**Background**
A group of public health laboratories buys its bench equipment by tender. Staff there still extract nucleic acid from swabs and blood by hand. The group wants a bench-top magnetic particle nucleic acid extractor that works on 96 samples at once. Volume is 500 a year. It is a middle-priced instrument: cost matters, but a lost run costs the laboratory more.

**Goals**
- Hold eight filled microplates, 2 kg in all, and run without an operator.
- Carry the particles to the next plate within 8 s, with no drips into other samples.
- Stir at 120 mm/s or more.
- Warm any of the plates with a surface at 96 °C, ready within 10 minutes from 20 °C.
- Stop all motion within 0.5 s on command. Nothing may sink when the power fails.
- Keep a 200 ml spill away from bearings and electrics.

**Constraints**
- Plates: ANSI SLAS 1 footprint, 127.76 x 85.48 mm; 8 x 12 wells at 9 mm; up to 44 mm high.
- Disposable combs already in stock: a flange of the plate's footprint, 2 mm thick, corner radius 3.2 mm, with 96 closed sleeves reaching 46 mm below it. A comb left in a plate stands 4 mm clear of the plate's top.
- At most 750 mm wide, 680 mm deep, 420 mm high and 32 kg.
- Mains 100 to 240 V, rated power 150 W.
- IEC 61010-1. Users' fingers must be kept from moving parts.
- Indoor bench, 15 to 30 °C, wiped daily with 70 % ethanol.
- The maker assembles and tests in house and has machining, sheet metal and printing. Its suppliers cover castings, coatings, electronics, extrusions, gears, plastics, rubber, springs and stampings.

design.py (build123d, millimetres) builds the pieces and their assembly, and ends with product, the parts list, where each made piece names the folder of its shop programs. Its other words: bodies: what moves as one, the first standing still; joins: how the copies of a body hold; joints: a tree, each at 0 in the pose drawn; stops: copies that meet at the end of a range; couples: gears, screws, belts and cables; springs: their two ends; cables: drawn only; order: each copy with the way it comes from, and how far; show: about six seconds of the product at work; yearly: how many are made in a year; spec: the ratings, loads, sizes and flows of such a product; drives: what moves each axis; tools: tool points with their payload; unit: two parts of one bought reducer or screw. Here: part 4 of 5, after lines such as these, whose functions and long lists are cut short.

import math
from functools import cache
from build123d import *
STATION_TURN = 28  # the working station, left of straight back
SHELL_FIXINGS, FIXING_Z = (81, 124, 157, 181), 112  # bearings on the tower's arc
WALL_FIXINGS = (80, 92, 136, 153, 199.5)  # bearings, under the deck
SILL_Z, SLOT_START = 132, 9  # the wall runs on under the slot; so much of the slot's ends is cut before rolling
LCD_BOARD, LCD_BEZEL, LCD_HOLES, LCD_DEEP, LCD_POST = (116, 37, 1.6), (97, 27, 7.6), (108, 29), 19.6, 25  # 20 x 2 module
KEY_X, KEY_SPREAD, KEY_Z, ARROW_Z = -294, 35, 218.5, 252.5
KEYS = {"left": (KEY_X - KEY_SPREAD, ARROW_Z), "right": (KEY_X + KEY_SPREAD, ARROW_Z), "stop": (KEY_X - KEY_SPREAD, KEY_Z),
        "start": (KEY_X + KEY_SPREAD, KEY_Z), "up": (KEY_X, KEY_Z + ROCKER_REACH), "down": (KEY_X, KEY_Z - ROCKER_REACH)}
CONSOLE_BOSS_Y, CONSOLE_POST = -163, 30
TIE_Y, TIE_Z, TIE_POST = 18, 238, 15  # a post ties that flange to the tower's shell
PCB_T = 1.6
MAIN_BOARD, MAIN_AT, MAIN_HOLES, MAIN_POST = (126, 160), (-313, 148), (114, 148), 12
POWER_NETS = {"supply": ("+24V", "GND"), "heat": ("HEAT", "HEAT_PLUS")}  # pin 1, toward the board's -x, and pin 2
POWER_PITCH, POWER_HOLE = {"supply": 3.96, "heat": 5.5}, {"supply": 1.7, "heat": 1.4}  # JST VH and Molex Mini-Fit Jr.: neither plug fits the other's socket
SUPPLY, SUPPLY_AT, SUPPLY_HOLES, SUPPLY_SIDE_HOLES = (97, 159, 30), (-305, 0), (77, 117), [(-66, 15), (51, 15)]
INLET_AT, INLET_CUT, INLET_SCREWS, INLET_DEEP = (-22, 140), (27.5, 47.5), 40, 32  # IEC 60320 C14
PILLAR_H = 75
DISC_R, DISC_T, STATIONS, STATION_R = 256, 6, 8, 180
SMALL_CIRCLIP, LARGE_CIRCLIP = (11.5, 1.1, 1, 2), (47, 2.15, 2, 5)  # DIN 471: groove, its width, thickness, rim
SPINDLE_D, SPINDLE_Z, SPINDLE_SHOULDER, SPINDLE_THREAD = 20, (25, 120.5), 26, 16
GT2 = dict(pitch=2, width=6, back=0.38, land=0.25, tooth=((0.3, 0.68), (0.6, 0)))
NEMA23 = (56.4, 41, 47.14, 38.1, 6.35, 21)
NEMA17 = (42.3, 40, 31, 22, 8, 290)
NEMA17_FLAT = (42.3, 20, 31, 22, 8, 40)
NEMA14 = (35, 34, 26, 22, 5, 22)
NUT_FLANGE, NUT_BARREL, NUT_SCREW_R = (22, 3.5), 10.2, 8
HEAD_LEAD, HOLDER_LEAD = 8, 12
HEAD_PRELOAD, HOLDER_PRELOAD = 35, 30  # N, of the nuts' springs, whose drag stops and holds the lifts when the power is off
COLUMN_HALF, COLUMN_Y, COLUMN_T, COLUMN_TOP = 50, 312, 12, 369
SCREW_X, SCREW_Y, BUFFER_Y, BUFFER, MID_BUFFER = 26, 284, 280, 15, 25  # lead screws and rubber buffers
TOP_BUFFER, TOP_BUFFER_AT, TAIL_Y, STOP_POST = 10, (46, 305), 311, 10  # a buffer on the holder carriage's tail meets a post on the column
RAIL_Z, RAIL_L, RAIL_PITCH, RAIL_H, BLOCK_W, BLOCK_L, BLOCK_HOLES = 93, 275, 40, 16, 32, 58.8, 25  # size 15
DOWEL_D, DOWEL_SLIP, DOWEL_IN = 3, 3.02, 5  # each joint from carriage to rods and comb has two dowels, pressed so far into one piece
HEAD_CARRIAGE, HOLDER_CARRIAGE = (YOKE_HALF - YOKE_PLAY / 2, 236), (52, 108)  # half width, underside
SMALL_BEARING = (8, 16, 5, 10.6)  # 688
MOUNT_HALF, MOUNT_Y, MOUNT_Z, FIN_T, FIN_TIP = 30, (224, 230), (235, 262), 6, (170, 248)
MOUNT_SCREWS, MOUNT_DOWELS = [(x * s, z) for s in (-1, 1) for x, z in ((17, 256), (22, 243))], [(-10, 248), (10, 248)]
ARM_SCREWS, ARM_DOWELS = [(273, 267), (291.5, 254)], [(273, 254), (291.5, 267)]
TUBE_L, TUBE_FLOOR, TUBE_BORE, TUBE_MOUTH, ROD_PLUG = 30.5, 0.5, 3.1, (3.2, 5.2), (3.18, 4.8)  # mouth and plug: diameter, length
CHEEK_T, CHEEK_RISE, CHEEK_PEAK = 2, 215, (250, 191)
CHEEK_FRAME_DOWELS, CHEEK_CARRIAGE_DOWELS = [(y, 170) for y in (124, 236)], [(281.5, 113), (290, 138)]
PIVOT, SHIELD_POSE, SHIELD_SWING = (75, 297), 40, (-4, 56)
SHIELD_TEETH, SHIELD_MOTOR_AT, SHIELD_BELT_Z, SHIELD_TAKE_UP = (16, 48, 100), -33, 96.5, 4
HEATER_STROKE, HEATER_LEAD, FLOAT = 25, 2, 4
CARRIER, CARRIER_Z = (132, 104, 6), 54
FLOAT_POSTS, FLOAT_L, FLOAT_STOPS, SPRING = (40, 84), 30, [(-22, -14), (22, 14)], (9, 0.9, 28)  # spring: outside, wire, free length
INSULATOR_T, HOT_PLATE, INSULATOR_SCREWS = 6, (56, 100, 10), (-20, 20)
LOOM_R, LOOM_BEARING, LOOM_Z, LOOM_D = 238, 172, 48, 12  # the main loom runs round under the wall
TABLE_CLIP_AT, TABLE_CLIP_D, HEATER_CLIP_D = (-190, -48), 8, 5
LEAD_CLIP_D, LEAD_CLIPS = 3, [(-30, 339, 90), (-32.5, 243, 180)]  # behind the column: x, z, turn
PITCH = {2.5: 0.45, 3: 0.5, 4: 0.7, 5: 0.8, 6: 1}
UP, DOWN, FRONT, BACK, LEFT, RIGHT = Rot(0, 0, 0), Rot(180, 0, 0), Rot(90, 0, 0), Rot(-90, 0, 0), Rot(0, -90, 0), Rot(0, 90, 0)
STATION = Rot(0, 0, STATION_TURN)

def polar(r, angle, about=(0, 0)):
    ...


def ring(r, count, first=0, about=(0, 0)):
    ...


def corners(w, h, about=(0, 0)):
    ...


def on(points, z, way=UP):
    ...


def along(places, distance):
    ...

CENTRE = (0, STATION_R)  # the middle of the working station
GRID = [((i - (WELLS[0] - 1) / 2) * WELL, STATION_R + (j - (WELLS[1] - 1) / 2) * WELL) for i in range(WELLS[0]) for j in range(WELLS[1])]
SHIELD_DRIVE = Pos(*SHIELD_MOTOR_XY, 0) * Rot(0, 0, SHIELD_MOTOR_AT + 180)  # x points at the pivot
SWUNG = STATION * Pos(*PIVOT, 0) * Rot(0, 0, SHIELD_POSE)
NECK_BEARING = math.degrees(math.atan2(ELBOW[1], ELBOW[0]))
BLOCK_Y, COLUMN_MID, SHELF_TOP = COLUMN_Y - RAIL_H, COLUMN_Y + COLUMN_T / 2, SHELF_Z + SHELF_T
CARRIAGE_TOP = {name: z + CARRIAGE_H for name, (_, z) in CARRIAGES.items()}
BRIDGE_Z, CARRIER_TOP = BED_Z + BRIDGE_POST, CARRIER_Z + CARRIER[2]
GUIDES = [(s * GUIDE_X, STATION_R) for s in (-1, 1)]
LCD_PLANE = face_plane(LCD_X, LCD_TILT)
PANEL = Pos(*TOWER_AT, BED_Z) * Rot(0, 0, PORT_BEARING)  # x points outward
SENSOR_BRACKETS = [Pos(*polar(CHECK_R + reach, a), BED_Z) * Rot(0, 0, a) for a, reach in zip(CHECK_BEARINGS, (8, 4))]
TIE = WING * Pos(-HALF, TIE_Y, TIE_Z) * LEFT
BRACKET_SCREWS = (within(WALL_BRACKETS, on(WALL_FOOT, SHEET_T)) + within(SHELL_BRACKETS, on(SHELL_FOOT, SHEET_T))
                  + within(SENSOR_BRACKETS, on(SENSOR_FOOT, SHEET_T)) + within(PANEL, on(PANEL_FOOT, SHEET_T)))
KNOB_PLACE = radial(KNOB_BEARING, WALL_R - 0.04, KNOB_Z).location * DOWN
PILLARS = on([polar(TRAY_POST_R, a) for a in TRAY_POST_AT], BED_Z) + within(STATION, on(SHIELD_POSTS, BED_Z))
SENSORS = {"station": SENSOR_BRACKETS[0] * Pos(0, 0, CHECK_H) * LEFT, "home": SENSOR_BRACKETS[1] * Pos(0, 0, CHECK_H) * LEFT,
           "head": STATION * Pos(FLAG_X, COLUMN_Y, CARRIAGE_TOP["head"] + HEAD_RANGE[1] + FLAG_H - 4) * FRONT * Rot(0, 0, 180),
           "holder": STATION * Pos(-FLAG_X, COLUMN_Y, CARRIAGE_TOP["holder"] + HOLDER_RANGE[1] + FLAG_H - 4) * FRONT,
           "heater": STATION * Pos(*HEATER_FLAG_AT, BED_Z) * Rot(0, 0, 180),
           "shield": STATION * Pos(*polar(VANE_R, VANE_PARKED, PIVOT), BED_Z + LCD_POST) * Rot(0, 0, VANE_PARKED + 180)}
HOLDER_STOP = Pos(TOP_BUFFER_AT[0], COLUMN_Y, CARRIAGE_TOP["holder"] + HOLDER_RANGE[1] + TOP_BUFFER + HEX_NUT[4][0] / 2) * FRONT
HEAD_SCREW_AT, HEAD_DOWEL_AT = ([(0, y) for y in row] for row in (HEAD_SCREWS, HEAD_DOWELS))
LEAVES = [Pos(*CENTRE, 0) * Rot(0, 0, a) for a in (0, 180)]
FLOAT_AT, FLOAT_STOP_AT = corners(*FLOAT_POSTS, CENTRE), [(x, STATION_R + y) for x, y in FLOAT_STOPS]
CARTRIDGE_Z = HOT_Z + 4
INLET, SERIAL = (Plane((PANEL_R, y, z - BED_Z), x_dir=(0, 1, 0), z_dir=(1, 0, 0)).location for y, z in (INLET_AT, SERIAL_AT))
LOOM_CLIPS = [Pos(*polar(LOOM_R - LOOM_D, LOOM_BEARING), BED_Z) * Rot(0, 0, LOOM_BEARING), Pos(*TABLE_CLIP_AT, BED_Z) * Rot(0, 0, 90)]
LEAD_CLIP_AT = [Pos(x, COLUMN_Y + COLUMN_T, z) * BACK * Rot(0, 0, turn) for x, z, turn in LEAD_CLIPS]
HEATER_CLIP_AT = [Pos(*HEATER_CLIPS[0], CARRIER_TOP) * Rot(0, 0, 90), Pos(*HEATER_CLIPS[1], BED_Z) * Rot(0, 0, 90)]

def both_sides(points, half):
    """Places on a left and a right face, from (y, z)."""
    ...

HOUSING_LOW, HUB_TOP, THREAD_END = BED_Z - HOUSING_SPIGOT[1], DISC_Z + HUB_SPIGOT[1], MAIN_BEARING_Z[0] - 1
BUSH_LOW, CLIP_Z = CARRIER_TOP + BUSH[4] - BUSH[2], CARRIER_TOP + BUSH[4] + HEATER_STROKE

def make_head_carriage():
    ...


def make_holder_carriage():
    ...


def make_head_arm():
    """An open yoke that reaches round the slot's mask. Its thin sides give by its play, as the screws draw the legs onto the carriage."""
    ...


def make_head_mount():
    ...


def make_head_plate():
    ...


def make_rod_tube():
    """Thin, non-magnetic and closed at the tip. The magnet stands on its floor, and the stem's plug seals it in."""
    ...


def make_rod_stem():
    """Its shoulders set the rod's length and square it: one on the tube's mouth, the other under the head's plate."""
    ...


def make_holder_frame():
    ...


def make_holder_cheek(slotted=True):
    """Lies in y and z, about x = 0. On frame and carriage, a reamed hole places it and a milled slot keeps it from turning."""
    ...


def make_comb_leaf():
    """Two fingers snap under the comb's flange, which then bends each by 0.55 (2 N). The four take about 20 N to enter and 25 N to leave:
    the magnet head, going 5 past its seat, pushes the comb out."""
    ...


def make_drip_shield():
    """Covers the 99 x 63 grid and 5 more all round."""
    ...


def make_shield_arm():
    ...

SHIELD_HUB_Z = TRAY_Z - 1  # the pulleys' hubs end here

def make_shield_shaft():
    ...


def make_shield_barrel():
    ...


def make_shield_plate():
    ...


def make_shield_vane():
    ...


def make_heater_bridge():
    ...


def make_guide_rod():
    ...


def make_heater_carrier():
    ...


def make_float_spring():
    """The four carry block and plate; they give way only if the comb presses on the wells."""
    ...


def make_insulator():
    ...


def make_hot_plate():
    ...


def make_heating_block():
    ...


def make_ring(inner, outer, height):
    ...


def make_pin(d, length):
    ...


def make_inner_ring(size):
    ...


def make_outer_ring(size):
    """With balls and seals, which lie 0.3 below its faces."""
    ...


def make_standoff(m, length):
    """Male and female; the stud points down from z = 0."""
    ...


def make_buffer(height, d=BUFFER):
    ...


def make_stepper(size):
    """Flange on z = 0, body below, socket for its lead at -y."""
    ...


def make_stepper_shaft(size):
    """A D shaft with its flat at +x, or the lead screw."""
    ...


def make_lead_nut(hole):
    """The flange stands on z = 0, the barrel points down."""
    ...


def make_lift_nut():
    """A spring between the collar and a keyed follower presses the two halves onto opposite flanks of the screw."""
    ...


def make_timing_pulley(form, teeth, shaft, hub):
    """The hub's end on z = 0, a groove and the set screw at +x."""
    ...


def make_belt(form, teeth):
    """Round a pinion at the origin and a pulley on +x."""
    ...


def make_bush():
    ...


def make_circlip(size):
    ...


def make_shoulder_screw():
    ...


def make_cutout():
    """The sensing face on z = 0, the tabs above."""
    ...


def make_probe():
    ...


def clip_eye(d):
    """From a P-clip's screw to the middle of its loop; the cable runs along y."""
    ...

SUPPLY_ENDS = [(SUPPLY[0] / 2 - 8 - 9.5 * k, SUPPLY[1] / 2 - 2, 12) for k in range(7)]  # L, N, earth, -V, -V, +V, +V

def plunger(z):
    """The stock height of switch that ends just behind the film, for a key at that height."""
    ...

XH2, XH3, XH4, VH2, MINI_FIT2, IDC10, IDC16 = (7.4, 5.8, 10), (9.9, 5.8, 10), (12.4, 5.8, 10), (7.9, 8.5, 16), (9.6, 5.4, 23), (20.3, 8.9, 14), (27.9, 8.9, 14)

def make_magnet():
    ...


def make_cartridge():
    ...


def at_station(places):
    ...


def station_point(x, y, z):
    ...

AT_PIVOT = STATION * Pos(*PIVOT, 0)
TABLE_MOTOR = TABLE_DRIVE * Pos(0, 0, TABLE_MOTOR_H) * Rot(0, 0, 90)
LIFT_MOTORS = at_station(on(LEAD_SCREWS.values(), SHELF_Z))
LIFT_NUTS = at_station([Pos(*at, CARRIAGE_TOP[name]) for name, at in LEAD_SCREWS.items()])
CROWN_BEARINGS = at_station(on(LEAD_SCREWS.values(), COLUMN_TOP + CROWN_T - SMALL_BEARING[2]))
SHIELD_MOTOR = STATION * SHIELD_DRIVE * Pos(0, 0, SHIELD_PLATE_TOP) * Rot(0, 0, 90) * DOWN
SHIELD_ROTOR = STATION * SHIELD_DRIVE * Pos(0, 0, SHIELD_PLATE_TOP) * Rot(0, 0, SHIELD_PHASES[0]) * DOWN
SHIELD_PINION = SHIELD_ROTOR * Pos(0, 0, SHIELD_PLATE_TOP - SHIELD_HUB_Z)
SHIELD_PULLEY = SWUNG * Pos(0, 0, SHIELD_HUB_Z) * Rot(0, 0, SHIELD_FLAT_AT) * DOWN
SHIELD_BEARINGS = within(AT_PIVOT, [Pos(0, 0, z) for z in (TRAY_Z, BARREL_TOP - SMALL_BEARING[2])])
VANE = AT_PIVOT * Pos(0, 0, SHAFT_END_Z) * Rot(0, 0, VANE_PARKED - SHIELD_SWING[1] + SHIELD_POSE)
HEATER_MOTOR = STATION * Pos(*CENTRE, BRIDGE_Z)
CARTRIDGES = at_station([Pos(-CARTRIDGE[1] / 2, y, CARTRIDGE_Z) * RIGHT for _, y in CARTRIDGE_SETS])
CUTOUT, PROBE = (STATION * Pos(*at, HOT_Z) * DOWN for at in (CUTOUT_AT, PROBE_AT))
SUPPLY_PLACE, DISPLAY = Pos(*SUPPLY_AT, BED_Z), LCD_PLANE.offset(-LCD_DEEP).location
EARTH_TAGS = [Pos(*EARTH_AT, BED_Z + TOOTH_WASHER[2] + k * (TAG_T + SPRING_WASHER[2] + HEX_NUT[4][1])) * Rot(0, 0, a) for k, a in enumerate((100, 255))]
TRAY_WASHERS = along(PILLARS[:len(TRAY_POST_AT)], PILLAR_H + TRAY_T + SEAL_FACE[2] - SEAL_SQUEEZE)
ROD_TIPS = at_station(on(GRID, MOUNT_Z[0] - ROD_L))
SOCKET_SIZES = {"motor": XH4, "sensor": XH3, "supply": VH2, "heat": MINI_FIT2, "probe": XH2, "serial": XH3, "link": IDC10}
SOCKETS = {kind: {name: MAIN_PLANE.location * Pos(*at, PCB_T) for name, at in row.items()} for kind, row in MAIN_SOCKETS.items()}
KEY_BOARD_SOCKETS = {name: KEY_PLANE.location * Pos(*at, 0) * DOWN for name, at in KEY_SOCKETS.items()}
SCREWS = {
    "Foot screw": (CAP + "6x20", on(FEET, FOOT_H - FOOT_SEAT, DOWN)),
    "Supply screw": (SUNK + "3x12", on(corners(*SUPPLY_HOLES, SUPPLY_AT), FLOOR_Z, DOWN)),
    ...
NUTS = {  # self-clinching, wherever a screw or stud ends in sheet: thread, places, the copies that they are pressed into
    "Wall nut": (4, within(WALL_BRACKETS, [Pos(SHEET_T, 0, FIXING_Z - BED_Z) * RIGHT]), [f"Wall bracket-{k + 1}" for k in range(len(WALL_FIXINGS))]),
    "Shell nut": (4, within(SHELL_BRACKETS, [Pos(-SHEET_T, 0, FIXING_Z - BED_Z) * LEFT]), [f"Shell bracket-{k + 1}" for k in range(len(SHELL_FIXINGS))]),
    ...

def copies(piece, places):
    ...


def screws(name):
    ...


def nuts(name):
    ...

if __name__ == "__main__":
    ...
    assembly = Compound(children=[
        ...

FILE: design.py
        LIFT_MOTORS[0] * make_stepper_shaft(NEMA17),  # Head spindle-1
        LIFT_NUTS[0] * make_lift_nut(),  # Head nut-1
        LIFT_MOTORS[1] * make_stepper(NEMA17),  # Holder motor-1
        LIFT_MOTORS[1] * make_stepper_shaft(NEMA17),  # Holder spindle-1
        LIFT_NUTS[1] * make_lift_nut(),  # Holder nut-1
        *copies(make_outer_ring(SMALL_BEARING), CROWN_BEARINGS + SHIELD_BEARINGS),  # Small bearing outer
        *copies(make_inner_ring(SMALL_BEARING), CROWN_BEARINGS + SHIELD_BEARINGS),  # Small bearing inner
        *copies(make_buffer(BUFFER), at_station([Pos(0, BUFFER_Y, SHELF_TOP), Pos(0, BUFFER_Y, COLUMN_TOP) * DOWN])),  # End buffer
        STATION * Pos(0, BUFFER_Y, CARRIAGE_TOP["holder"]) * make_buffer(MID_BUFFER),  # Middle buffer-1
        STATION * Pos(*TOP_BUFFER_AT, CARRIAGE_TOP["holder"]) * make_buffer(TOP_BUFFER, TOP_BUFFER),  # Top buffer-1
        STATION * HOLDER_STOP * make_standoff(4, STOP_POST),  # Holder stop-1
        STATION * make_head_carriage(),  # Head carriage-1
        STATION * make_head_arm(),  # Head arm-1
        *copies(make_pin(DOWEL_D, 16), at_station(both_sides(ARM_DOWELS, HEAD_CARRIAGE[0] - DOWEL_IN))),  # Arm dowel
        *copies(make_pin(DOWEL_D, 12), at_station([Pos(x, MOUNT_Y[1] + 6.5, z) * FRONT for x, z in MOUNT_DOWELS])),  # Mount dowel
        STATION * make_head_mount(),  # Head mount-1
        STATION * make_head_plate(),  # Head plate-1
        *copies(make_pin(DOWEL_D, 8), at_station(on(HEAD_DOWEL_AT, MOUNT_Z[0] + DOWEL_IN, DOWN))),  # Head dowel
        *copies(make_rod_stem(), ROD_TIPS),  # Rod stem
        *copies(make_rod_tube(), ROD_TIPS),  # Rod tube
        *copies(make_magnet(), along(ROD_TIPS, TUBE_FLOOR)),  # Magnet
        STATION * make_holder_carriage(),  # Holder carriage-1
        *copies(make_holder_cheek(), at_station([Pos(s * (HOLDER_CARRIAGE[0] + CHEEK_T / 2), 0, 0) for s in (-1, 1)])),  # Holder cheek
        STATION * make_holder_frame(),  # Holder frame-1
        *copies(make_pin(DOWEL_D, 8), at_station(both_sides(CHEEK_FRAME_DOWELS, HOLDER_CARRIAGE[0] - DOWEL_IN))),  # Frame dowel
        *copies(make_pin(DOWEL_D, 8), at_station(both_sides(CHEEK_CARRIAGE_DOWELS, HOLDER_CARRIAGE[0] - DOWEL_IN))),  # Cheek dowel
        *copies(make_comb_leaf(), at_station(LEAVES)),  # Comb leaf
        STATION * make_shield_plate(),  # Shield plate-1
        AT_PIVOT * make_shield_barrel(),  # Shield barrel-1
        SWUNG * make_shield_shaft(),  # Shield shaft-1
        AT_PIVOT * Pos(0, 0, SHIELD_HUB_Z) * make_ring(8, 10, 1),  # Shim-1
        SHIELD_PULLEY * make_timing_pulley(GT2, SHIELD_TEETH[1], SMALL_BEARING[0], 18),  # Shield pulley-1
        VANE * make_shield_vane(),  # Shield vane-1
        SWUNG * make_shield_arm(),  # Shield arm-1
        SWUNG * make_drip_shield(),  # Drip shield-1
        SHIELD_MOTOR * make_stepper(NEMA14),  # Shield motor-1
        SHIELD_ROTOR * make_stepper_shaft(NEMA14),  # Shield motor shaft-1
        SHIELD_PINION * make_timing_pulley(GT2, SHIELD_TEETH[0], NEMA14[4], 13),  # Shield pinion-1
        STATION * SHIELD_DRIVE * Pos(0, 0, SHIELD_BELT_Z) * make_belt(GT2, SHIELD_TEETH),  # Shield belt-1
        *copies(make_guide_rod(), at_station(on(GUIDES, 0))),  # Guide rod
        *copies(make_circlip(SMALL_CIRCLIP), at_station(on(GUIDES, CLIP_Z))),  # Circlip
        STATION * make_heater_bridge(),  # Heater bridge-1
        HEATER_MOTOR * make_stepper(NEMA17_FLAT),  # Heater motor-1
        HEATER_MOTOR * make_stepper_shaft(NEMA17_FLAT),  # Heater spindle-1
        STATION * Pos(*CENTRE, CARRIER_Z) * DOWN * make_lead_nut(3),  # Heater nut-1
        STATION * make_heater_carrier(),  # Heater carrier-1
        *copies(make_bush(), at_station(on(GUIDES, CARRIER_TOP))),  # Guide bush
        *copies(make_standoff(3, FLOAT_L - INSULATOR_T - FLOAT), at_station(on(FLOAT_STOP_AT, CARRIER_TOP))),  # Float stop
        *copies(make_shoulder_screw(), at_station(on(FLOAT_AT, CARRIER_TOP))),  # Shoulder screw
        *copies(make_float_spring(), at_station(on(FLOAT_AT, CARRIER_TOP))),  # Float spring
        STATION * make_insulator(),  # Insulator-1
        STATION * make_hot_plate(),  # Hot plate-1
        *copies(make_cartridge(), CARTRIDGES),  # Cartridge heater
        CUTOUT * make_cutout(),  # Thermal cut-out-1
        PROBE * make_probe(),  # Thermistor-1
        STATION * make_heating_block(),  # Heating block-1
        *nuts("Wall nut"),  # Wall nut
        *nuts("Shell nut"),  # Shell nut
        *nuts("Saddle nut"),  # Saddle nut
        *nuts("Sensor nut"),  # Sensor nut
        *nuts("Frame nut"),  # Frame nut
        *nuts("Tie nut"),  # Tie nut
        *nuts("Inlet nut"),  # Inlet nut
        *nuts("Stay nut"),  # Stay nut
        *screws("Foot screw"),  # Foot screw
        *screws("Supply screw"),  # Supply screw
        *screws("Bracket screw"),  # Bracket screw
        *screws("Console frame screw"),  # Console frame screw
        *screws("Cover screw"),  # Cover screw
        *screws("Clip screw"),  # Clip screw
        *screws("Earth stud"),  # Earth stud
        *screws("Wall screw"),  # Wall screw
        *screws("Ear screw"),  # Ear screw
        *screws("Stay screw"),  # Stay screw
        *screws("Knob screw"),  # Knob screw
        *screws("Shell screw"),  # Shell screw
        *screws("Console screw"),  # Console screw
        *screws("Key board screw"),  # Key board screw
        *screws("Main board screw"),  # Main board screw
        *screws("Display screw"),  # Display screw
        *screws("Inlet screw"),  # Inlet screw
        *screws("Port screw"),  # Port screw
        *screws("Sensor screw"),  # Sensor screw
        *screws("Flag screw"),  # Flag screw
        *screws("Housing screw"),  # Housing screw
        *screws("Check disc screw"),  # Check disc screw
        *screws("Hub screw"),  # Hub screw
        *screws("Disc screw"),  # Disc screw
        *screws("Cap screw"),  # Cap screw
        *screws("Nest screw"),  # Nest screw
        *screws("Tray screw"),  # Tray screw
        *screws("Saddle screw"),  # Saddle screw
        *screws("Table motor screw"),  # Table motor screw
        *screws("Pulley set screw"),  # Pulley set screw
        *screws("Column screw"),  # Column screw
        *screws("Gusset foot screw"),  # Gusset foot screw
        *screws("Gusset screw"),  # Gusset screw
        *screws("Rail screw"),  # Rail screw
        *screws("Lift motor screw"),  # Lift motor screw
        *screws("Crown screw"),  # Crown screw
        *screws("Carriage screw"),  # Carriage screw
        *screws("Nut screw"),  # Nut screw
        *screws("Arm screw"),  # Arm screw
        *screws("Mount screw"),  # Mount screw
        *screws("Head screw"),  # Head screw
        *screws("Frame screw"),  # Frame screw
        *screws("Cheek screw"),  # Cheek screw
        *screws("Leaf screw"),  # Leaf screw
        *screws("Shield plate screw"),  # Shield plate screw
        *screws("Barrel screw"),  # Barrel screw
        *screws("Shield motor screw"),  # Shield motor screw
        *screws("Vane screw"),  # Vane screw
        *screws("Shield arm screw"),  # Shield arm screw
        *screws("Shield screw"),  # Shield screw
        *screws("Bridge screw"),  # Bridge screw
        *screws("Heater motor screw"),  # Heater motor screw
        *screws("Heater nut screw"),  # Heater nut screw
        *screws("Insulator screw"),  # Insulator screw
        *screws("Cartridge set screw"),  # Cartridge set screw
        *screws("Cutout screw"),  # Cutout screw
        *screws("Heating block screw"),  # Heating block screw
    ])


# ================================================================ cables
def cable(d, colour, start, *stops, sheath="plastic"):
    """From a terminal to a terminal, whose z axes point along the cable. A name among the stops is the body that carries those that follow."""
    points, body = [], "frame"
    for stop in (start, *stops):
        if isinstance(stop, str):
            body = stop
        else:
            points.append((body, stop))
    where = [stop.position if isinstance(stop, Location) else Vector(stop) for _, stop in points]
    through = []
    for k, (body, stop) in enumerate(points):
        if isinstance(stop, Location):
            way = stop.z_axis.direction * (-1 if k == len(points) - 1 else 1)
        else:
            way = ((where[k] - where[k - 1]).normalized() + (where[k + 1] - where[k]).normalized()).normalized()
        through.append([body, [round(v, 2) for v in where[k]], [round(v, 3) for v in way]])
    return {"d": d, "finish": f"{colour} {sheath}", "through": through}


def plug(kind, name, x=0):
    return SOCKETS[kind][name] * Pos(x, 0, SOCKET_SIZES[kind][2])


def power_pin(name, net):
    return plug(name, "power", (POWER_NETS[name].index(net) - 0.5) * POWER_PITCH[name])


def motor_plug(place, size):
    return place * Pos(0, -size[0] / 2 - 3, 5 - size[1]) * FRONT


def sensor_lead(name, side=1, height=4):
    return SENSORS[name] * Pos(4.5 * side, 3.5, height) * BACK


def supply_terminal(k):
    return SUPPLY_PLACE * Pos(*SUPPLY_ENDS[k]) * BACK


def inlet_tab(x, y):
    return PANEL * INLET * Pos(x, y, -INLET_DEEP) * DOWN


def in_clip(clip, d, way, x=0, z=0):
    """Through a P-clip, along its y or against it."""
    return [clip * clip_eye(d) * Pos(x, way * y, z) * (BACK if way > 0 else FRONT) for y in (-5, 5)]


def loom(k, socket):
    """From the main board over the supply, through the loom's clip and on toward the station, in lane k."""
    out, up = polar(4, 45 * k) if k else (0, 0)
    x, y, z = socket.position
    drop = [((2 * x - 290) / 3, y + 32, z - 22), (-288 - out, -60, 100 + up)] if z > 100 else [((4 * x - 270) / 5, y + 30, z + 3)]
    return [socket, *drop, (-257 - out, -48, 86 + up), (-242 - out, -29, 66 + up), (*polar(LOOM_R + out, 181), LOOM_Z - 2 + up), *in_clip(LOOM_CLIPS[0], LOOM_D, -1, out, up),
            *[(*polar(LOOM_R + out, a), LOOM_Z + up) for a in (163, 157)]]


def table_loom(k, socket):
    x, y, z = socket.position
    side, up = polar(2, 120 * k)
    drop = [(x - 8, y + 25, z - 20), (x - 2, -58, 95)] if z > 100 else [(x + 4, y + 28, z), (-248, -62, 78)]
    return [socket, *drop, (-229, -46 + side, 52 + up), *in_clip(LOOM_CLIPS[1], TABLE_CLIP_D, -1, side, up)]

def heater_loop(k):
    """A slack bow between the two clips takes the heater's stroke."""
    side, up = polar(1.3, 120 * k)
    fixed, moving = (in_clip(STATION * clip, HEATER_CLIP_D, -1, side, up) for clip in HEATER_CLIP_AT[::-1])
    return [station_point(-139, 186 + side, 42 + up), *fixed, station_point(-100, 192 + side, 60 + up), "heater", station_point(-82, 205 + side, 80 + up), *moving]


def under_skirt(k):
    """Up between the hot plate and the block's skirt, to a cartridge."""
    return [CARTRIDGE_LEADS[k] * Pos(6, 0, 7) * LEFT, CARTRIDGE_LEADS[k]]


def up_the_column(name, *between):
    way = SENSORS[name] * Pos(4.5, 14, 0)
    return [*between, way * Pos(0, 0, -COLUMN_T), way * Pos(0, 0, -2), sensor_lead(name, 1, 8)]


S = station_point
CARTRIDGE_LEADS = [CARTRIDGES[k] * Pos(0, s * 1.4, 0) * DOWN for k in (0, 1) for s in (-1, 1)]
CUTOUT_TABS = [CUTOUT * Pos(-4.9, 0, 15) * LEFT, CUTOUT * Pos(4.5, 3.15, 15) * BACK]
CABLES = [
    cable(2.6, "brown", inlet_tab(-7, 14), (-252, 160, 120), (-262, 110, 58), supply_terminal(0)),
    cable(2.6, "blue", inlet_tab(7, 14), (-264, 152, 120), (-272, 110, 58), supply_terminal(1)),
    cable(2.6, "green", inlet_tab(0, -11.5), (-252, 180, 105), (-266, 186, 52), EARTH_TAGS[0] * Pos(18, 0, 2.3) * RIGHT),
    cable(2.6, "green", EARTH_TAGS[1] * Pos(18, 0, 2.3) * RIGHT, (-279, 105, 43), supply_terminal(2)),
    cable(2.6, "black", supply_terminal(4), (-315, 98, 66), (-335, 60, 95), (-367, -50, 135), power_pin("supply", "GND")),
    cable(2.6, "red", supply_terminal(5), (-323, 96, 66), (-342, 60, 90), (-362, -50, 128), power_pin("supply", "+24V")),
    cable(3, "grey", plug("serial", "port"), (-358, -40, 180), (-320, 90, 140), (-302, 145, 125), PANEL * SERIAL * Pos(0, 0, -9) * DOWN),
    cable(1, "grey", plug("link", "keys"), (-308, -94, 228), (-300, -112, 240), (KEY_X, -135, 240), KEY_BOARD_SOCKETS["link"] * Pos(0, 0, IDC10[2])),
    cable(1, "grey", KEY_BOARD_SOCKETS["display"] * Pos(0, 0, IDC16[2]), (-306, -141, 228), (-312, -141, 255), (-309, -135, 275),
          DISPLAY * Pos(0, 3 - LCD_BOARD[1] / 2, -PCB_T - 11) * DOWN),
    cable(3, "black", *table_loom(0, plug("motor", "table")), (-140, -58, 38), (-70, -80, 38), (20, -74, 38), (75, -48, 40), motor_plug(TABLE_MOTOR, NEMA23)),
    cable(2, "grey", *table_loom(1, plug("sensor", "home")), (-140, -52, 44), (-85, -74, 58), (-60, -58, 80), sensor_lead("home", -1)),
    cable(2, "grey", *table_loom(2, plug("sensor", "station")), (-145, -32, 44), (-100, -14, 62), (-80, 2, 81), sensor_lead("station", -1)),
    cable(3, "black", *loom(0, plug("motor", "holder")), S(-110, 208, 48), S(-60, 231, 44), S(0, 235, 46), motor_plug(LIFT_MOTORS[1], NEMA17)),
    cable(3, "black", *loom(1, plug("motor", "head")), S(-112, 213, 51), S(-62, 236, 48), S(-38, 240, 49), motor_plug(LIFT_MOTORS[0], NEMA17)),
    cable(3, "black", *loom(8, plug("motor", "shield")), S(-113, 213, 45), S(-60, 236, 42), S(0, 240, 41), S(55, 237, 41), S(95, 249, 44), S(130, 250, 52),
          S(164, 256, 85), S(171, 259, 112), S(168, 243, 138), motor_plug(SHIELD_MOTOR, NEMA14)),
    cable(2, "grey", *loom(7, plug("sensor", "shield")), S(-111, 210, 43), S(-60, 233, 40), S(0, 236, 38), S(55, 234, 38), S(72, 252, 52), sensor_lead("shield", -1, 3)),
    cable(3, "black", *loom(4, plug("motor", "heater")), S(-122, 172, 52), S(-85, 120, 48), S(-40, 98, 46), S(-8, 106, 43), S(0, 126, 36),
          motor_plug(HEATER_MOTOR, NEMA17_FLAT)),
    cable(2, "grey", *loom(3, plug("sensor", "heater")), S(-120, 175, 56), S(-85, 130, 46), S(-60, 120, 40), sensor_lead("heater")),
    cable(2, "grey", plug("sensor", "head"), *up_the_column("head", (-274, -70, 205), (*polar(288, 175), 260), (*polar(300, 150), 305), S(-70, 320, 340),
                                                           *in_clip(STATION * LEAD_CLIP_AT[0], LEAD_CLIP_D, -1), S(12, 335, 347))),
    cable(2, "grey", plug("sensor", "holder"), *up_the_column("holder", (-276, -70, 205), (*polar(292, 175), 215), (*polar(304, 150), 215), S(-65, 324, 218),
                                                               *in_clip(STATION * LEAD_CLIP_AT[1], LEAD_CLIP_D, 1), S(-33, 335, 266))),
    cable(1.8, "red", *loom(5, power_pin("heat", "HEAT_PLUS"))[:-1], *heater_loop(0), "block", S(-22, 209, 69), CUTOUT_TABS[0], sheath="silicone"),
    cable(1.8, "black", *loom(6, power_pin("heat", "HEAT"))[:-1], *heater_loop(1), S(-30, 203, 66), "block", S(-31, 181, 68), S(-32, 166, 78), *under_skirt(0), sheath="silicone"),
    cable(2, "white", *loom(2, plug("probe", "block"))[:-1], *heater_loop(2), S(-26, 200, 66), "block", S(-15, 176, 67), S(-6, 159, 68), PROBE * Pos(0, 0, 8), sheath="silicone"),
    cable(1.8, "red", "block", CUTOUT_TABS[1], S(9, 215, 71), S(4, 222, 70), S(-12, 216, 72), S(-27, 199, 74), *under_skirt(3), sheath="silicone"),
    cable(1.8, "red", "block", CARTRIDGE_LEADS[2], S(-31, 188, CARTRIDGE_Z), S(-31, 172, CARTRIDGE_Z), CARTRIDGE_LEADS[1], sheath="silicone"),
]


# ================================================================ product
def named(name, *numbers):
    """Copies by number; for a screw without numbers, all."""
    return [f"{name}-{k}" for k in numbers or range(1, len(SCREWS[name][1]) + 1)]


def first(name, count):
    return named(name, *range(1, count + 1))


def made(folder, material, finish, **more):
    return {"folder": folder, "material": material, "finish": finish, **more}


def bought(name, material, finish, grams, *threads, **more):
    return {"bought": name, "material": material, "finish": finish, "grams": grams, **({"threads": list(threads)} if threads else {}), **more}


def thread(male, d, start, end, pitch=None):
    return {"male": male, "d": d, "pitch": pitch or PITCH[d], "from": list(start), "to": list(end)}


def tapped(points, z0, z1, d=3):
    return [thread(False, d, (x, y, z0), (x, y, z1)) for x, y in points]


def standoff(m, length, grams):
    return bought(f"male-female hexagon standoff M{m} x {length} + {2 * m}, brass", "brass", "brass", grams,
                  thread(True, m, (0, 0, 0), (0, 0, -2 * m)), thread(False, m, (0, 0, length), (0, 0, length - 2.5 * m)))


def pulley(name, shaft, hub, grams):
    return bought("timing pulley " + name, "aluminium 6061", "aluminium", grams, thread(False, 3, (shaft / 2, 0, 3.5), (hub / 2, 0, 3.5)))


def switch(z):
    return bought(f"tactile switch 6 x 6 x {plunger(z):g}, through-hole, 1.6 N", "pa6", "black plastic", 0.4)


def header(name, grams):
    return bought(name + ", with its plug", "pa6", "white plastic", grams)


def p_clip(d):
    return bought(f"nylon P-clip {d} mm, 10 wide, M4, black", "pa6", "black plastic", 0.8, flexible=True)


def buffer(height, grams, d=BUFFER):
    return bought(f"rubber buffer {d} x {height}, one stud M4, cut to 6 long", "rubber", "black rubber", grams, thread(True, 4, (0, 0, 0), (0, 0, -6)))


def xyz(vector):
    return [round(v, 4) for v in vector]


def put(*names, way=(0, 0, 1), travel=60, **more):
    """A step of the order: the copies come from the side that way points to."""
    return {"put": [name for entry in names for name in ([entry] if isinstance(entry, str) else entry)], "from": xyz(way), "travel": travel, **more}


def drive_in(name, *numbers, travel=None):
    """Steps that put screws in along their axes, those that point the same way together."""
    ways = {}
    for k in numbers or range(1, len(SCREWS[name][1]) + 1):
        ways.setdefault(tuple(xyz(SCREWS[name][1][k - 1].z_axis.direction)), []).append(k)
    return [put(named(name, *same), way=way, travel=travel or float(SCREWS[name][0].split("x")[1]) + 1) for way, same in ways.items()]


def clinch(name, *numbers):
    return put(named(name, *numbers), way=NUTS[name][1][numbers[0] - 1].z_axis.direction, travel=5)


def pin_sides(name):
    """Two dowels from the left of the station, and two from its right."""
    return [put(named(name, *numbers), way=STATION.x_axis.direction * side, travel=20) for numbers, side in (((1, 2), -1), ((3, 4), 1))]


def group(name, *steps):
    return {"group": name, "steps": [step for entry in steps for step in (entry if isinstance(entry, list) else [entry])]}


def joint(name, kind, on_body, at, span=None, **more):
    return {"name": name, "type": kind, "on": on_body, "moves": name, "at": xyz(at), "axis": [0, 0, 1], **({"range": list(span)} if span else {}), **more}


AL, AL_SHEET, STEEL_SHEET, INOX, ABS = "aluminium 6061-T6", "aluminium 5052-H32", "galvanised steel DX51D", "stainless steel 304", "ABS V0"
ANODISED = "black anodised"
TABLE_UNIT = "NEMA stepper motor 23, 56 x 41, D shaft 6.35, 0.55 N m, 2 A"
SHIELD_UNIT = "NEMA stepper motor 14, 35 x 34, D shaft 5, 0.18 N m, 1 A"
HEAD_UNIT, HOLDER_UNIT = (f"lead screw stepper motor 17 x 40, 0.42 N m, 1.7 A, Tr8 x {lead}, cut to 290 long, anti-backlash acetal nut preloaded to {preload} N"
                          for lead, preload in ((HEAD_LEAD, HEAD_PRELOAD), (HOLDER_LEAD, HOLDER_PRELOAD)))
HEATER_UNIT = "lead screw stepper motor 17 x 20, 0.13 N m, 1 A, Tr8 x 2, 40 long"
WASHER_UNIT = "bonded sealing washer M4, 4.3 x 12, stainless steel with an EPDM face"
RAIL_UNIT = "profile rail and carriage miniature 15, long, 275 long, two carriages, 6.37 kN"
PIECES = {
    "Chassis": made("chassis", AL, "aluminium"),
    "Base": made("base", ABS, "#12308f plastic"),
    "Tower shell": made("tower_shell", ABS, "white plastic", inside="dark grey paint"),
    "Wall": made("wall", AL_SHEET, "white paint"),
    "Mask stay": made("mask_stay", AL_SHEET, ANODISED),
    "Knob": made("knob", "acetal (POM)", "white plastic"),
    "Wall bracket": made("wall_bracket", STEEL_SHEET, "zinc steel"),
    "Shell bracket": made("shell_bracket", STEEL_SHEET, "zinc steel"),
    "Sensor bracket": made("sensor_bracket", STEEL_SHEET, "zinc steel"),
    "Console": made("console", ABS, "white plastic"),
    "Keypad": made("keypad", "PET", "#e6e9f0 plastic", flexible=True),
    "Pane": made("pane", "acrylic", "clear"),
    "Console frame": made("console_frame", STEEL_SHEET, "zinc steel"),
    "Key board": made("key_board", "FR4", "green"),
    "Main board": made("main_board", "FR4", "green"),
    "Rear panel": made("rear_panel", STEEL_SHEET, "zinc steel"),
    "Supply cover": made("supply_cover", STEEL_SHEET, "zinc steel"),
    "Flag": made("flag", INOX, "stainless steel"),
    "Tray": made("tray", AL_SHEET, ANODISED),
    "Spill dam": made("spill_dam", "rubber EPDM", "black rubber"),
    "Spill collar": made("spill_collar", "acetal (POM)", "black plastic"),
    "Spindle housing": made("spindle_housing", AL, "aluminium"),
    "Spindle": made("spindle", "stainless steel 303", "stainless steel", threads=[thread(True, SPINDLE_D, (0, 0, SPINDLE_Z[0]), (0, 0, THREAD_END), 1)]),
    "Bearing spacer": made("bearing_spacer", AL, "aluminium"),
    "Table pulley": made("table_pulley", AL, "aluminium"),
    "Check disc": made("check_disc", INOX, "stainless steel"),
    "Hub": made("hub", AL, "aluminium"),
    "Disc": made("disc", AL, "white paint"),
    "Nest frame": made("nest_frame", INOX, "stainless steel"),
    "Hub cap": made("hub_cap", AL, "aluminium"),
    "Motor saddle": made("motor_saddle", STEEL_SHEET, "zinc steel"),
    "Column": made("column", AL, ANODISED),
    "Gusset": made("gusset", AL, "aluminium"),
    "Motor shelf": made("motor_shelf", AL, "aluminium"),
    "Crown plate": made("crown_plate", AL, "aluminium"),
    "Head carriage": made("head_carriage", AL, "aluminium"),
    "Head arm": made("head_arm", AL, "aluminium"),
    "Head mount": made("head_mount", AL, "aluminium"),
    "Head plate": made("head_plate", AL, "aluminium"),
    "Rod stem": made("rod_stem", INOX, "stainless steel"),
    "Rod tube": made("rod_tube", INOX, "stainless steel"),
    "Holder carriage": made("holder_carriage", AL, "aluminium"),
    "Holder cheek": made("holder_cheek", AL_SHEET, "aluminium"),
    "Holder frame": made("holder_frame", AL, "aluminium"),
    "Comb leaf": made("comb_leaf", "stainless spring steel 301", "stainless steel", flexible=True),
    "Shield plate": made("shield_plate", AL, "aluminium"),
    "Shield barrel": made("shield_barrel", AL, "aluminium"),
    "Shield shaft": made("shield_shaft", "stainless steel 303", "stainless steel"),
    "Shield vane": made("shield_vane", INOX, "stainless steel"),
    "Shield arm": made("shield_arm", AL, ANODISED),
    "Drip shield": made("drip_shield", INOX, "stainless steel"),
    "Guide rod": made("guide_rod", "stainless steel 303", "stainless steel"),
    "Heater bridge": made("heater_bridge", AL_SHEET, "aluminium"),
    "Heater carrier": made("heater_carrier", AL, "aluminium"),
    "Float spring": made("float_spring", INOX, "stainless steel"),
    "Insulator": made("insulator", "phenolic laminate", "#6b4423 plastic"),
    "Hot plate": made("hot_plate", AL, "aluminium"),
    "Heating block": made("heating_block", AL, ANODISED),
    "Foot": bought("rubber foot 38 x 20 with a moulded-in steel washer, screw hole M6, 36 kg", "rubber", "black rubber", 23),
    "Insert": {"bought": "INSERT M4x8"},
    "Console post": standoff(4, CONSOLE_POST, 10.5),
    "Tie post": standoff(4, TIE_POST, 5),
    "Holder stop": standoff(4, STOP_POST, 3.3),
    "Long post": standoff(3, LCD_POST, 5.5),
    "Short post": standoff(3, MAIN_POST, 2.7),
    "Float stop": standoff(3, FLOAT_L - INSULATOR_T - FLOAT, 4.4),
    "Pillar": standoff(4, PILLAR_H, 27),
    "Arrow switch": switch(ARROW_Z),
    "Run switch": switch(KEY_Z),
    "Up switch": switch(KEYS["up"][1]),
    "Down switch": switch(KEYS["down"][1]),
    "Display": bought("character LCD module 2002, 20 x 2, 116 x 37, 5 V", "glass", "#5f7a2a plastic", 45),
    "Display socket": header("IDC box header 2 x 8, 2.54 mm", 3),
    "Link socket": header("IDC box header 2 x 5, 2.54 mm", 2),
    "Motor socket": header("JST XH header, 4 pins, 3 A", 0.7),
    "Signal socket": header("JST XH header, 3 pins, 3 A", 0.6),
    "Probe socket": header("JST XH header, 2 pins, 3 A", 0.4),
    "Power socket": header("JST VH header, 2 pins, 10 A", 1.2),
    "Heater socket": header("Molex Mini-Fit Jr. header 5566-02A, 2 pins, 9 A", 1.8),
    "Power supply": bought("enclosed power supply 24 V 150 W, 6.5 A, 159 x 97 x 30, input 100-240 V", "aluminium", "aluminium", 480,
                           *tapped(corners(*SUPPLY_HOLES), 0, 3), *[thread(False, 3, (SUPPLY[0] / 2, y, z), (SUPPLY[0] / 2 - 5, y, z)) for y, z in SUPPLY_SIDE_HOLES]),
    "Mains inlet": bought("mains inlet IEC 60320 C14 with two-pole rocker switch and fuse T4A, 250 V, screwed", "pa6", "black plastic", 30),
    "Serial port": bought("D-sub DE-9 socket, solder cups", "zinc steel", "zinc steel", 6),
    "Earth tag": bought("ring terminal for M4, bare crimp barrel, 1 mm2", "tinned copper", "tin", 0.8),
    "Earth washer": bought("spring lock washer M4, DIN 127 B, 4.1 x 7.6 x 0.9", "spring steel", "zinc steel", 0.2),
    "Toothed washer": bought("toothed lock washer M4, DIN 6798 A, 4.3 x 8 x 0.5", "spring steel", "zinc steel", 0.1),
    "Earth nut": {"bought": "ISO4032 M4"},
    "Port nut": {"bought": "ISO4032 M2.5"},
    "Sealing washer": bought(WASHER_UNIT, INOX, "stainless steel", 0.6),
    "Sealing washer face": bought(WASHER_UNIT, "rubber EPDM", "black rubber", 0.2),
    "Wall seal": bought("self-adhesive rubber lip strip 20 x 1, 680 long", "rubber EPDM", "black rubber", 15),
    "Bowl seal": bought("self-adhesive rubber lip strip 14 x 1, 960 long", "rubber EPDM", "black rubber", 15),
    "Collar circlip": bought("shaft circlip DIN 471 50 x 2, groove 47 x 2.15", "spring steel", "blackened spring steel", 10, flexible=True),
    "Lead clip": p_clip(LEAD_CLIP_D),
    "Loom clip": p_clip(LOOM_D),
    "Table loom clip": p_clip(TABLE_CLIP_D),
    "Heater loom clip": p_clip(HEATER_CLIP_D),
    "Sensor": bought("slotted optical sensor, 5 mm gap, 5 V, with lead", "pc", "black plastic", 2),
    "Spindle bearing outer": {"bought": "BEARING 6004"},
    "Spindle bearing inner": {"bought": "BEARING 6004"},
    "Small bearing outer": {"bought": "BEARING 688"},
    "Small bearing inner": {"bought": "BEARING 688"},
    "Lock nut": bought("slotted bearing lock nut KM4, M20 x 1", "steel", "steel", 19, thread(False, SPINDLE_D, (0, 0, 0), (0, 0, 6), 1)),
    "Key": bought("parallel key DIN6885 A 6 x 6 x 28, steel C45", "steel C45", "steel", 7.5),
    "Hub washer": bought("large or penny washer M6, 25 x 1.5, zinc steel", "zinc steel", "zinc steel", 5.4),
    "Hub dowel": {"bought": "ISO2338 4x10"},
    "Hot label": bought("self-adhesive polyester warning label, hot surface, ISO 7010 W017, triangle 50", "PET", "#f2c200 plastic", 0.3),
    "Column dowel": {"bought": "ISO2338 4x16"},
    "Arm dowel": {"bought": "ISO2338 3x16"},
    "Mount dowel": {"bought": "ISO2338 3x12"},
    **{name + " dowel": {"bought": "ISO2338 3x8"} for name in ("Head", "Frame", "Cheek")},
    "Table motor": bought(TABLE_UNIT, "laminated steel", "black paint", 444),
    "Table motor shaft": bought(TABLE_UNIT, "stainless steel 303", "ground steel", 14),
    "Table pinion": pulley("HTD 3M, 16 teeth, 9 mm belt, bore 6.35", NEMA23[4], 16, 8),
    "Table belt": bought("timing belt round-tooth 3 mm, 9 wide, endless, 564 long, 188 teeth", "rubber", "black rubber", 11, flexible=True),
    "Rail": bought(RAIL_UNIT, "bearing steel", "ground steel", 292),
    "Rail block": bought(RAIL_UNIT, "bearing steel", "ground steel", 92, *tapped(corners(BLOCK_HOLES, BLOCK_HOLES), RAIL_H, RAIL_H - 4)),
    "Head motor": bought(HEAD_UNIT, "laminated steel", "black paint", 274, *tapped(corners(NEMA17[2], NEMA17[2]), 0, -4.5)),
    "Head spindle": bought(HEAD_UNIT, INOX, "rolled steel", 110),
    "Head nut": bought(HEAD_UNIT, "acetal (POM)", "#e8dfb8 plastic", 6),
    "Holder motor": bought(HOLDER_UNIT, "laminated steel", "black paint", 274, *tapped(corners(NEMA17[2], NEMA17[2]), 0, -4.5)),
    "Holder spindle": bought(HOLDER_UNIT, INOX, "rolled steel", 110),
    "Holder nut": bought(HOLDER_UNIT, "acetal (POM)", "#e8dfb8 plastic", 6),
    "End buffer": buffer(BUFFER, 6),
    "Middle buffer": buffer(MID_BUFFER, 8),
    "Top buffer": buffer(TOP_BUFFER, 2.5, TOP_BUFFER),
    "Magnet": bought("rod magnet, neodymium N42SH, 3 x 25, nickel-plated", "neodymium", "nickel", 1.33),
    "Shim": bought("narrow shim ring 8 x 10 x 1, steel", "steel", "steel", 0.2),
    "Shield motor": bought(SHIELD_UNIT, "laminated steel", "black paint", 166, *tapped(corners(NEMA14[2], NEMA14[2]), 0, -4.5)),
    "Shield motor shaft": bought(SHIELD_UNIT, "stainless steel 303", "ground steel", 8),
    "Shield pinion": pulley("GT2, 16 teeth, for a 6 mm belt, bore 5, one set screw", NEMA14[4], 13, 3.6),
    "Shield pulley": pulley("GT2, 48 teeth, 6 mm belt, bore 8", SMALL_BEARING[0], 18, 20),
    "Shield belt": bought("timing belt round-tooth 2 mm, 6 wide, endless, 200 long, 100 teeth", "rubber", "black rubber", 1.5, flexible=True),
    "Circlip": bought("shaft circlip DIN 471 12 x 1, groove 11.5 x 1.1", "spring steel", "blackened spring steel", 0.5, flexible=True),
    "Heater motor": bought(HEATER_UNIT, "laminated steel", "black paint", 130, *tapped(corners(NEMA17[2], NEMA17[2]), 0, -4.5)),
    "Heater spindle": bought(HEATER_UNIT, INOX, "rolled steel", 19),
    "Heater nut": bought(HEATER_UNIT, "brass", "brass", 13, *tapped(ring(NUT_SCREW_R, 4), 0, NUT_FLANGE[1])),
    "Guide bush": bought("flanged sintered bush 12 x 18 x 20, flange 24 x 3", "sintered bronze SINT-A50, oil-soaked", "bronze, brass-coloured", 22.6),
    "Shoulder screw": bought("shoulder screw 6 x 30, M5, ISO 7379, 12.9", "alloy steel 12.9", "blackened steel", 10.4, thread(True, 5, (0, 0, 0), (0, 0, -9.5))),
    "Cartridge heater": bought("cartridge heater 6 x 50, 12 V 50 W", INOX, "stainless steel", 7),
    "Thermal cut-out": bought("one-shot bimetal disc thermostat cut-out, 120 C, opens when hot and stays open, 10 A", "phenolic", "black plastic", 6),
    "Thermistor": bought("NTC thermistor sensor 10k, M3 stud", "brass", "brass", 2, thread(True, 3, (0, 0, 0), (0, 0, -6))),
    **{name: {"bought": f"CLINCH M{m}"} for name, (m, _, _) in NUTS.items()},
    **{name: {"bought": size} for name, (size, _) in SCREWS.items()},
    "Tray screw": {"bought": SCREWS["Tray screw"][0], "material": INOX, "finish": "stainless steel"},  # it stands in the spills
}

STEMS, TUBES, MAGNETS = (first(name, len(GRID)) for name in ("Rod stem", "Rod tube", "Magnet"))
SPRINGS = first("Float spring", 4)
BODIES = {
    "frame": ["Chassis-1"],
    "table": ["Spindle-1", *first("Spindle bearing inner", 2), "Bearing spacer-1", "Lock nut-1", "Key-1", "Table pulley-1", "Check disc-1", *named("Check disc screw"), "Hub-1", "Hub washer-1",
              "Hub screw-1", "Hub dowel-1", "Disc-1", *named("Disc screw"), *first("Nest frame", STATIONS), *named("Nest screw"), "Hub cap-1", *named("Cap screw"),
              "Hot label-1"],
    "table rotor": ["Table motor shaft-1", "Table pinion-1", "Pulley set screw-1"],
    "head": ["Head carriage-1", "Rail block-1", "Head nut-1", *first("Nut screw", 3), *first("Carriage screw", 4), "Flag-1", *first("Flag screw", 2), "Head arm-1",
             *named("Arm screw"), *first("Arm dowel", 4), *first("Mount dowel", 2), "Head mount-1", *named("Mount screw"), *first("Head dowel", 2), "Head plate-1",
             *named("Head screw"), *STEMS, *TUBES, *MAGNETS],
    "head rotor": ["Head spindle-1", "Small bearing inner-1"],
    "holder": ["Holder carriage-1", "Rail block-2", "Holder nut-1", *named("Nut screw", 4, 5, 6), *named("Carriage screw", 5, 6, 7, 8), "Flag-2", *named("Flag screw", 3, 4),
               "Middle buffer-1", "Top buffer-1", *first("Holder cheek", 2), *named("Cheek screw"), *first("Cheek dowel", 4), "Holder frame-1", *named("Frame screw"),
               *first("Frame dowel", 4), *first("Comb leaf", 2), *named("Leaf screw")],
    "holder rotor": ["Holder spindle-1", "Small bearing inner-2"],
    "shield": ["Shield shaft-1", *named("Small bearing inner", 3, 4), "Shim-1", "Shield pulley-1", "Pulley set screw-3", "Shield vane-1", "Vane screw-1", "Shield arm-1",
               *named("Shield arm screw"), "Drip shield-1", *named("Shield screw")],
    "shield rotor": ["Shield motor shaft-1", "Shield pinion-1", "Pulley set screw-2"],
    "heater": ["Heater carrier-1", *first("Guide bush", 2), "Heater nut-1", *named("Heater nut screw"), "Flag-3", *named("Flag screw", 5, 6), *first("Float stop", 2),
               *first("Shoulder screw", 4), *SPRINGS, "Heater loom clip-1", "Clip screw-3"],
    "heater rotor": ["Heater spindle-1"],
    "block": ["Hot plate-1", "Insulator-1", *named("Insulator screw"), *first("Cartridge heater", 2), *named("Cartridge set screw"), "Thermal cut-out-1",
              *named("Cutout screw"), "Thermistor-1", "Heating block-1", *named("Heating block screw")],
}

MAIN_BOARD_SOCKETS = [*first("Motor socket", 5), *first("Signal socket", 7), "Power socket-1", "Heater socket-1", "Probe socket-1", "Link socket-1"]
KEY_SWITCHES = [*first("Arrow switch", 2), *first("Run switch", 2), "Up switch-1", "Down switch-1"]
JOINS = [
    # Dowels, key and self-clinching nuts are drawn at their nominal sizes; their oversize or knurl makes the press
    *[[name, "Chassis-1", "press"] for name in first("Guide rod", 2) + first("Column dowel", 2)],
    *[[name, "Spindle housing-1", "press"] for name in first("Spindle bearing outer", 2)],
    *[[name, "Spindle-1", "press"] for name in first("Spindle bearing inner", 2) + ["Key-1"]],
    *[[f"Small bearing outer-{k}", seat, "press"] for k, seat in enumerate(2 * ["Crown plate-1"] + 2 * ["Shield barrel-1"], 1)],
    # These four rings are a push fit, so that the lead screws float in the crown and the shield's shaft comes out by hand
    *[[f"Small bearing inner-{k}", shaft, "press"] for k, shaft in enumerate(["Head spindle-1", "Holder spindle-1"] + 2 * ["Shield shaft-1"], 1)],
    ["Hub dowel-1", "Hub-1", "press"],
    *[[name, seat, "press"] for dowel, count, seat in (("Arm", 4, "Head carriage-1"), ("Mount", 2, "Head arm-1"), ("Head", 2, "Head mount-1"),
                                                       ("Cheek", 4, "Holder carriage-1"), ("Frame", 4, "Holder frame-1")) for name in first(dowel + " dowel", count)],
    *[[f"{name}-{k}", sheet, "press"] for name, (_, _, sheets) in NUTS.items() for k, sheet in enumerate(sheets, 1)],
    *[[name, "Heater carrier-1", "press"] for name in first("Guide bush", 2)],
    *[[f"Circlip-{k}", f"Guide rod-{k}", "snap"] for k in (1, 2)],
    *[[name, "Console-1", "press"] for name in first("Insert", 4)],  # knurled and set with heat
    ["Keypad-1", "Console-1", "glue"], ["Pane-1", "Console-1", "glue"], ["Spill dam-1", "Tray-1", "glue"],
    ["Hot label-1", "Hub cap-1", "glue"],
    ["Wall seal-1", "Wall-1", "glue"], ["Bowl seal-1", "Base-1", "glue"],
    ["Spill collar-1", "Tray-1", "press"], ["Collar circlip-1", "Spill collar-1", "snap"],
    *[[stem, "Head plate-1", "glue"] for stem in STEMS],  # epoxy, in a slip fit
    *[[name, tube, "glue"] for row in (MAGNETS, STEMS) for name, tube in zip(row, TUBES)],  # epoxy pots the magnet and seals the plug
    *[[name, "Main board-1", "solder"] for name in MAIN_BOARD_SOCKETS],
    *[[name, "Key board-1", "solder"] for name in KEY_SWITCHES + ["Link socket-2", "Display socket-1"]],
]

ACROSS, OUTWARD, BELOW, BEHIND, BEFORE = STATION.x_axis.direction, STATION.y_axis.direction, (0, 0, -1), (0, 1, 0), (0, -1, 0)
PANEL_OUT, LCD_OUT = PANEL.x_axis.direction, LCD_PLANE.z_dir
OFF_THE_DECK = xyz(Vector(*polar(600, 329)))
ORDER = [step for entry in [
    group("spindle", put("Spindle housing-1"), put("Spindle bearing outer-2", "Spindle bearing inner-2"), put("Spindle-1"), put("Bearing spacer-1", way=BELOW),
          put("Spindle bearing outer-1", "Spindle bearing inner-1", way=BELOW), put("Lock nut-1", way=BELOW), put("Key-1", way=(1, 0, 0))),
    group("pulley", put("Table pulley-1"), put("Check disc-1", way=BELOW), drive_in("Check disc screw")),
    *[group(f"wall bracket {k}", put(f"Wall bracket-{k}"), clinch("Wall nut", k)) for k in range(1, len(WALL_FIXINGS) + 1)],
    *[group(f"shell bracket {k}", put(f"Shell bracket-{k}"), clinch("Shell nut", k)) for k in range(1, len(SHELL_FIXINGS) + 1)],
    group("stay", put("Mask stay-1"), clinch("Stay nut", 1), clinch("Stay nut", 2)),
    group("table drive", put("Motor saddle-1"), clinch("Saddle nut", 1, 2, 3, 4), put("Table motor-1", "Table motor shaft-1", way=BELOW, travel=80), drive_in("Table motor screw"),
          put("Table pinion-1"), drive_in("Pulley set screw", 1)),
    *[group(f"check {k}", put(f"Sensor bracket-{k}"), clinch("Sensor nut", 2 * k - 1, 2 * k), put(f"Sensor-{k}", way=-SENSOR_BRACKETS[k - 1].x_axis.direction),
            drive_in("Sensor screw", 2 * k - 1, 2 * k)) for k in (1, 2)],
    group("crown", put("Crown plate-1"), *[put(f"Small bearing outer-{k}", f"Small bearing inner-{k}") for k in (1, 2)], put("End buffer-2", way=BELOW)),
    group("mount", put("Head mount-1"), put(first("Head dowel", 2), way=BELOW)),
    # The tubes stand in a non-magnetic jig while they are filled and plugged. The plate is laid on the stems' shoulders by hand, and the jig holds
    # the tips level and on their grid until the epoxy has set.
    group("rods", put(TUBES), put(MAGNETS), put(STEMS), put("Head plate-1"), put("@mount"), drive_in("Head screw")),
    group("holder", put("Holder frame-1"), put(first("Comb leaf", 2)), drive_in("Leaf screw"), pin_sides("Frame dowel"),
          put("Holder cheek-1", way=-ACROSS), put("Holder cheek-2", way=ACROSS), drive_in("Frame screw")),
    group("lifts", put("Column-1"), put("Rail-1", way=-OUTWARD), drive_in("Rail screw"), put("Sensor-3", "Sensor-4", "Holder stop-1", way=-OUTWARD),
          drive_in("Sensor screw", 5, 6, 7, 8), put("Gusset-1", way=-ACROSS), put("Gusset-2", way=ACROSS),
          put("Motor shelf-1", way=-OUTWARD, travel=80), drive_in("Gusset screw"),
          *[put(f"{lift} motor-1", f"{lift} spindle-1", f"{lift} nut-1", way=BELOW, travel=350) for lift in ("Head", "Holder")], drive_in("Lift motor screw"), put("End buffer-1"),
          put("Rail block-2", travel=280), put("Rail block-1", travel=160),
          put("Holder carriage-1", way=-OUTWARD), drive_in("Carriage screw", 5, 6, 7, 8), drive_in("Nut screw", 4, 5, 6), put("Flag-2", way=-OUTWARD - ACROSS * 2), drive_in("Flag screw", 3, 4),
          put("Middle buffer-1", "Top buffer-1", travel=30),
          put("Head carriage-1", way=-OUTWARD), drive_in("Carriage screw", 1, 2, 3, 4), drive_in("Nut screw", 1, 2, 3), put("Flag-1", way=ACROSS), drive_in("Flag screw", 1, 2),
          put("@crown"), drive_in("Crown screw"), put(first("Lead clip", 2), way=OUTWARD), drive_in("Clip screw", 5, 6),
          put("@stay", way=-OUTWARD), drive_in("Stay screw")),
    group("arm", put("Head arm-1"), put(first("Mount dowel", 2), way=-OUTWARD)),
    group("heater drive", put("Heater bridge-1"), put("Heater motor-1", "Heater spindle-1", "Heater nut-1", way=BELOW), drive_in("Heater motor screw")),
    group("carrier", put("Heater carrier-1"), put(first("Guide bush", 2)), put(first("Float stop", 2)), put("Flag-3", way=BELOW), drive_in("Flag screw", 5, 6),
          put("Heater loom clip-1"), drive_in("Clip screw", 3)),
    group("hot plate", put("Hot plate-1"), put(first("Cartridge heater", 2), way=-ACROSS), drive_in("Cartridge set screw"), put("Thermal cut-out-1", "Thermistor-1", way=BELOW),
          drive_in("Cutout screw"), put("Insulator-1", way=BELOW), drive_in("Insulator screw")),
    group("shield drive", put("Shield barrel-1"), put("Small bearing outer-3", "Small bearing inner-3", way=BELOW), put("Small bearing outer-4", "Small bearing inner-4"),
          put("Shield plate-1", way=BELOW), drive_in("Barrel screw"), put("Shield shaft-1", travel=110), put("Shim-1", way=BELOW),
          put("Shield pulley-1", way=BELOW), drive_in("Pulley set screw", 3), put("Shield motor-1", "Shield motor shaft-1"), drive_in("Shield motor screw"),
          put("Shield pinion-1", way=BELOW), drive_in("Pulley set screw", 2), put("Shield belt-1", way=BELOW), put("Shield vane-1", way=BELOW), drive_in("Vane screw")),
    group("shield", put("Shield arm-1"), put("Drip shield-1", way=BELOW), drive_in("Shield screw")),
    group("disc", put("Disc-1"), put(first("Nest frame", STATIONS), way=BELOW), drive_in("Nest screw")),
    group("tray", put("Tray-1"), put("Spill collar-1", "Spill dam-1"), put("Collar circlip-1", way=BELOW)),
    group("wall", put("Wall-1"), put("Knob-1", way=KNOB_PLACE.z_axis.direction), drive_in("Knob screw")),
    group("rear panel", put("Rear panel-1"), clinch("Inlet nut", 1, 2), put("Mains inlet-1", "Serial port-1", way=PANEL_OUT), drive_in("Inlet screw"), drive_in("Port screw"),
          put(first("Port nut", 2), way=-PANEL_OUT, travel=12)),
    group("key board", put("Key board-1"), put(KEY_SWITCHES, way=BEFORE), put("Link socket-2", "Display socket-1", way=BEHIND)),
    group("main board", put("Main board-1"), put(MAIN_BOARD_SOCKETS, way=BEHIND)),
    group("console frame", put("Console frame-1"), clinch("Frame nut", 1, 2, 3, 4), clinch("Frame nut", 5, 6, 7, 8), clinch("Tie nut", 1),
          put("Tie post-1", way=TIE.z_axis.direction), put(first("Long post", 4), way=LCD_OUT), put("Display-1", way=LCD_OUT), drive_in("Display screw"),
          put(first("Short post", 4), way=BEHIND)),
    group("console", put("Console-1"), put(first("Insert", 4), way=BEHIND), put("Pane-1", way=-LCD_OUT), put("Keypad-1", way=BEFORE), put("@key board", way=BEHIND),
          drive_in("Key board screw"), put(first("Console post", 4), way=BEHIND), put("@console frame", way=BEHIND), drive_in("Console screw"),
          put("@main board", way=BEHIND), drive_in("Main board screw")),
    group("supply", put("Power supply-1"), put("Supply cover-1", way=(1, 0, 0)), drive_in("Cover screw")),
    put("Chassis-1"), put(first("Guide rod", 2), first("Column dowel", 2)), put("@supply"), drive_in("Supply screw"), drive_in("Earth stud"),
    put("Toothed washer-1"), *[put(f"Earth {name}-{k}") for k in (1, 2) for name in ("tag", "washer", "nut")],
    put(named("Short post", 5, 6, 7, 8), named("Long post", 5, 6)), put("Sensor-5", "Sensor-6"), drive_in("Sensor screw", 9, 10, 11, 12),
    put("@heater drive"), drive_in("Bridge screw"), put("@carrier"), drive_in("Heater nut screw"), put(first("Circlip", 2)), put(SPRINGS), put("@hot plate"),
    put(first("Shoulder screw", 4)), put("Heating block-1"), drive_in("Heating block screw"),
    put("@lifts"), drive_in("Column screw"), drive_in("Gusset foot screw"),
    put("@spindle"), drive_in("Housing screw"), put("Base-1", way=BELOW, travel=130), put(first("Foot", 4), way=BELOW), drive_in("Foot screw"),
    put("@pulley"), put("@table drive"), put("Table belt-1"), drive_in("Saddle screw"),
    *[put(f"@check {k}", way=SENSOR_BRACKETS[k - 1].x_axis.direction, travel=20) for k in (1, 2)],
    *[put(f"@{kind} bracket {k + 1}", travel=100) for kind, places in (("wall", WALL_FIXINGS), ("shell", SHELL_FIXINGS)) for k in range(len(places))], put("@rear panel", travel=100),
    *[drive_in("Bracket screw", k, k + 1) for k in range(1, len(BRACKET_SCREWS), 2)],
    put("Loom clip-1", "Table loom clip-1", "Heater loom clip-2"), drive_in("Clip screw", 1, 2, 4),
    put(first("Pillar", len(PILLARS))), put("@wall", travel=290), drive_in("Wall screw"), drive_in("Ear screw", travel=200),
    # Holder and arm go in through the wall's slots, and are fixed from behind it.
    {"put": ["@holder"], "path": [[0, 0, SILL_Z - HOLDER_CARRIAGE[1] + 2], xyz(OUTWARD * -60)]}, pin_sides("Cheek dowel"), drive_in("Cheek screw"),
    put("@arm", way=-OUTWARD), pin_sides("Arm dowel"), drive_in("Arm screw"), put("@shield drive", travel=310), drive_in("Shield plate screw"),
    {"put": ["@console"], "path": [[0, 0, 56], [0, -140, 0]]}, drive_in("Console frame screw", travel=360),
    {"put": ["@tray"], "path": [[0, 0, 36], OFF_THE_DECK]},
    *[put(f"Sealing washer-{k}", f"Sealing washer face-{k}", travel=10) for k in range(1, len(TRAY_WASHERS) + 1)], drive_in("Tray screw"),
    {"put": ["Wall seal-1"], "path": [xyz(Vector(*polar(12, 329), 6)), [0, 0, 18], OFF_THE_DECK]}, put("Bowl seal-1", travel=25), put("Hub-1"), put("Hub washer-1", "Hub dowel-1"), drive_in("Hub screw"),
    {"put": ["@disc"], "path": [[0, 0, 18], OFF_THE_DECK]}, drive_in("Disc screw"), put("Hub cap-1"), drive_in("Cap screw"), put("Hot label-1"),
    {"put": ["@shield"], "path": [[0, 0, 4.4], xyz(Vector(*polar(200, STATION_TURN + SHIELD_POSE + NECK_BEARING)))]}, drive_in("Shield arm screw"),
    put("@rods", way=-OUTWARD, travel=130), drive_in("Mount screw"),
    put("Tower shell-1", way=Vector(-0.05, 0.6, 1).normalized(), travel=400), drive_in("Shell screw"),
] for step in (entry if isinstance(entry, list) else [entry])]
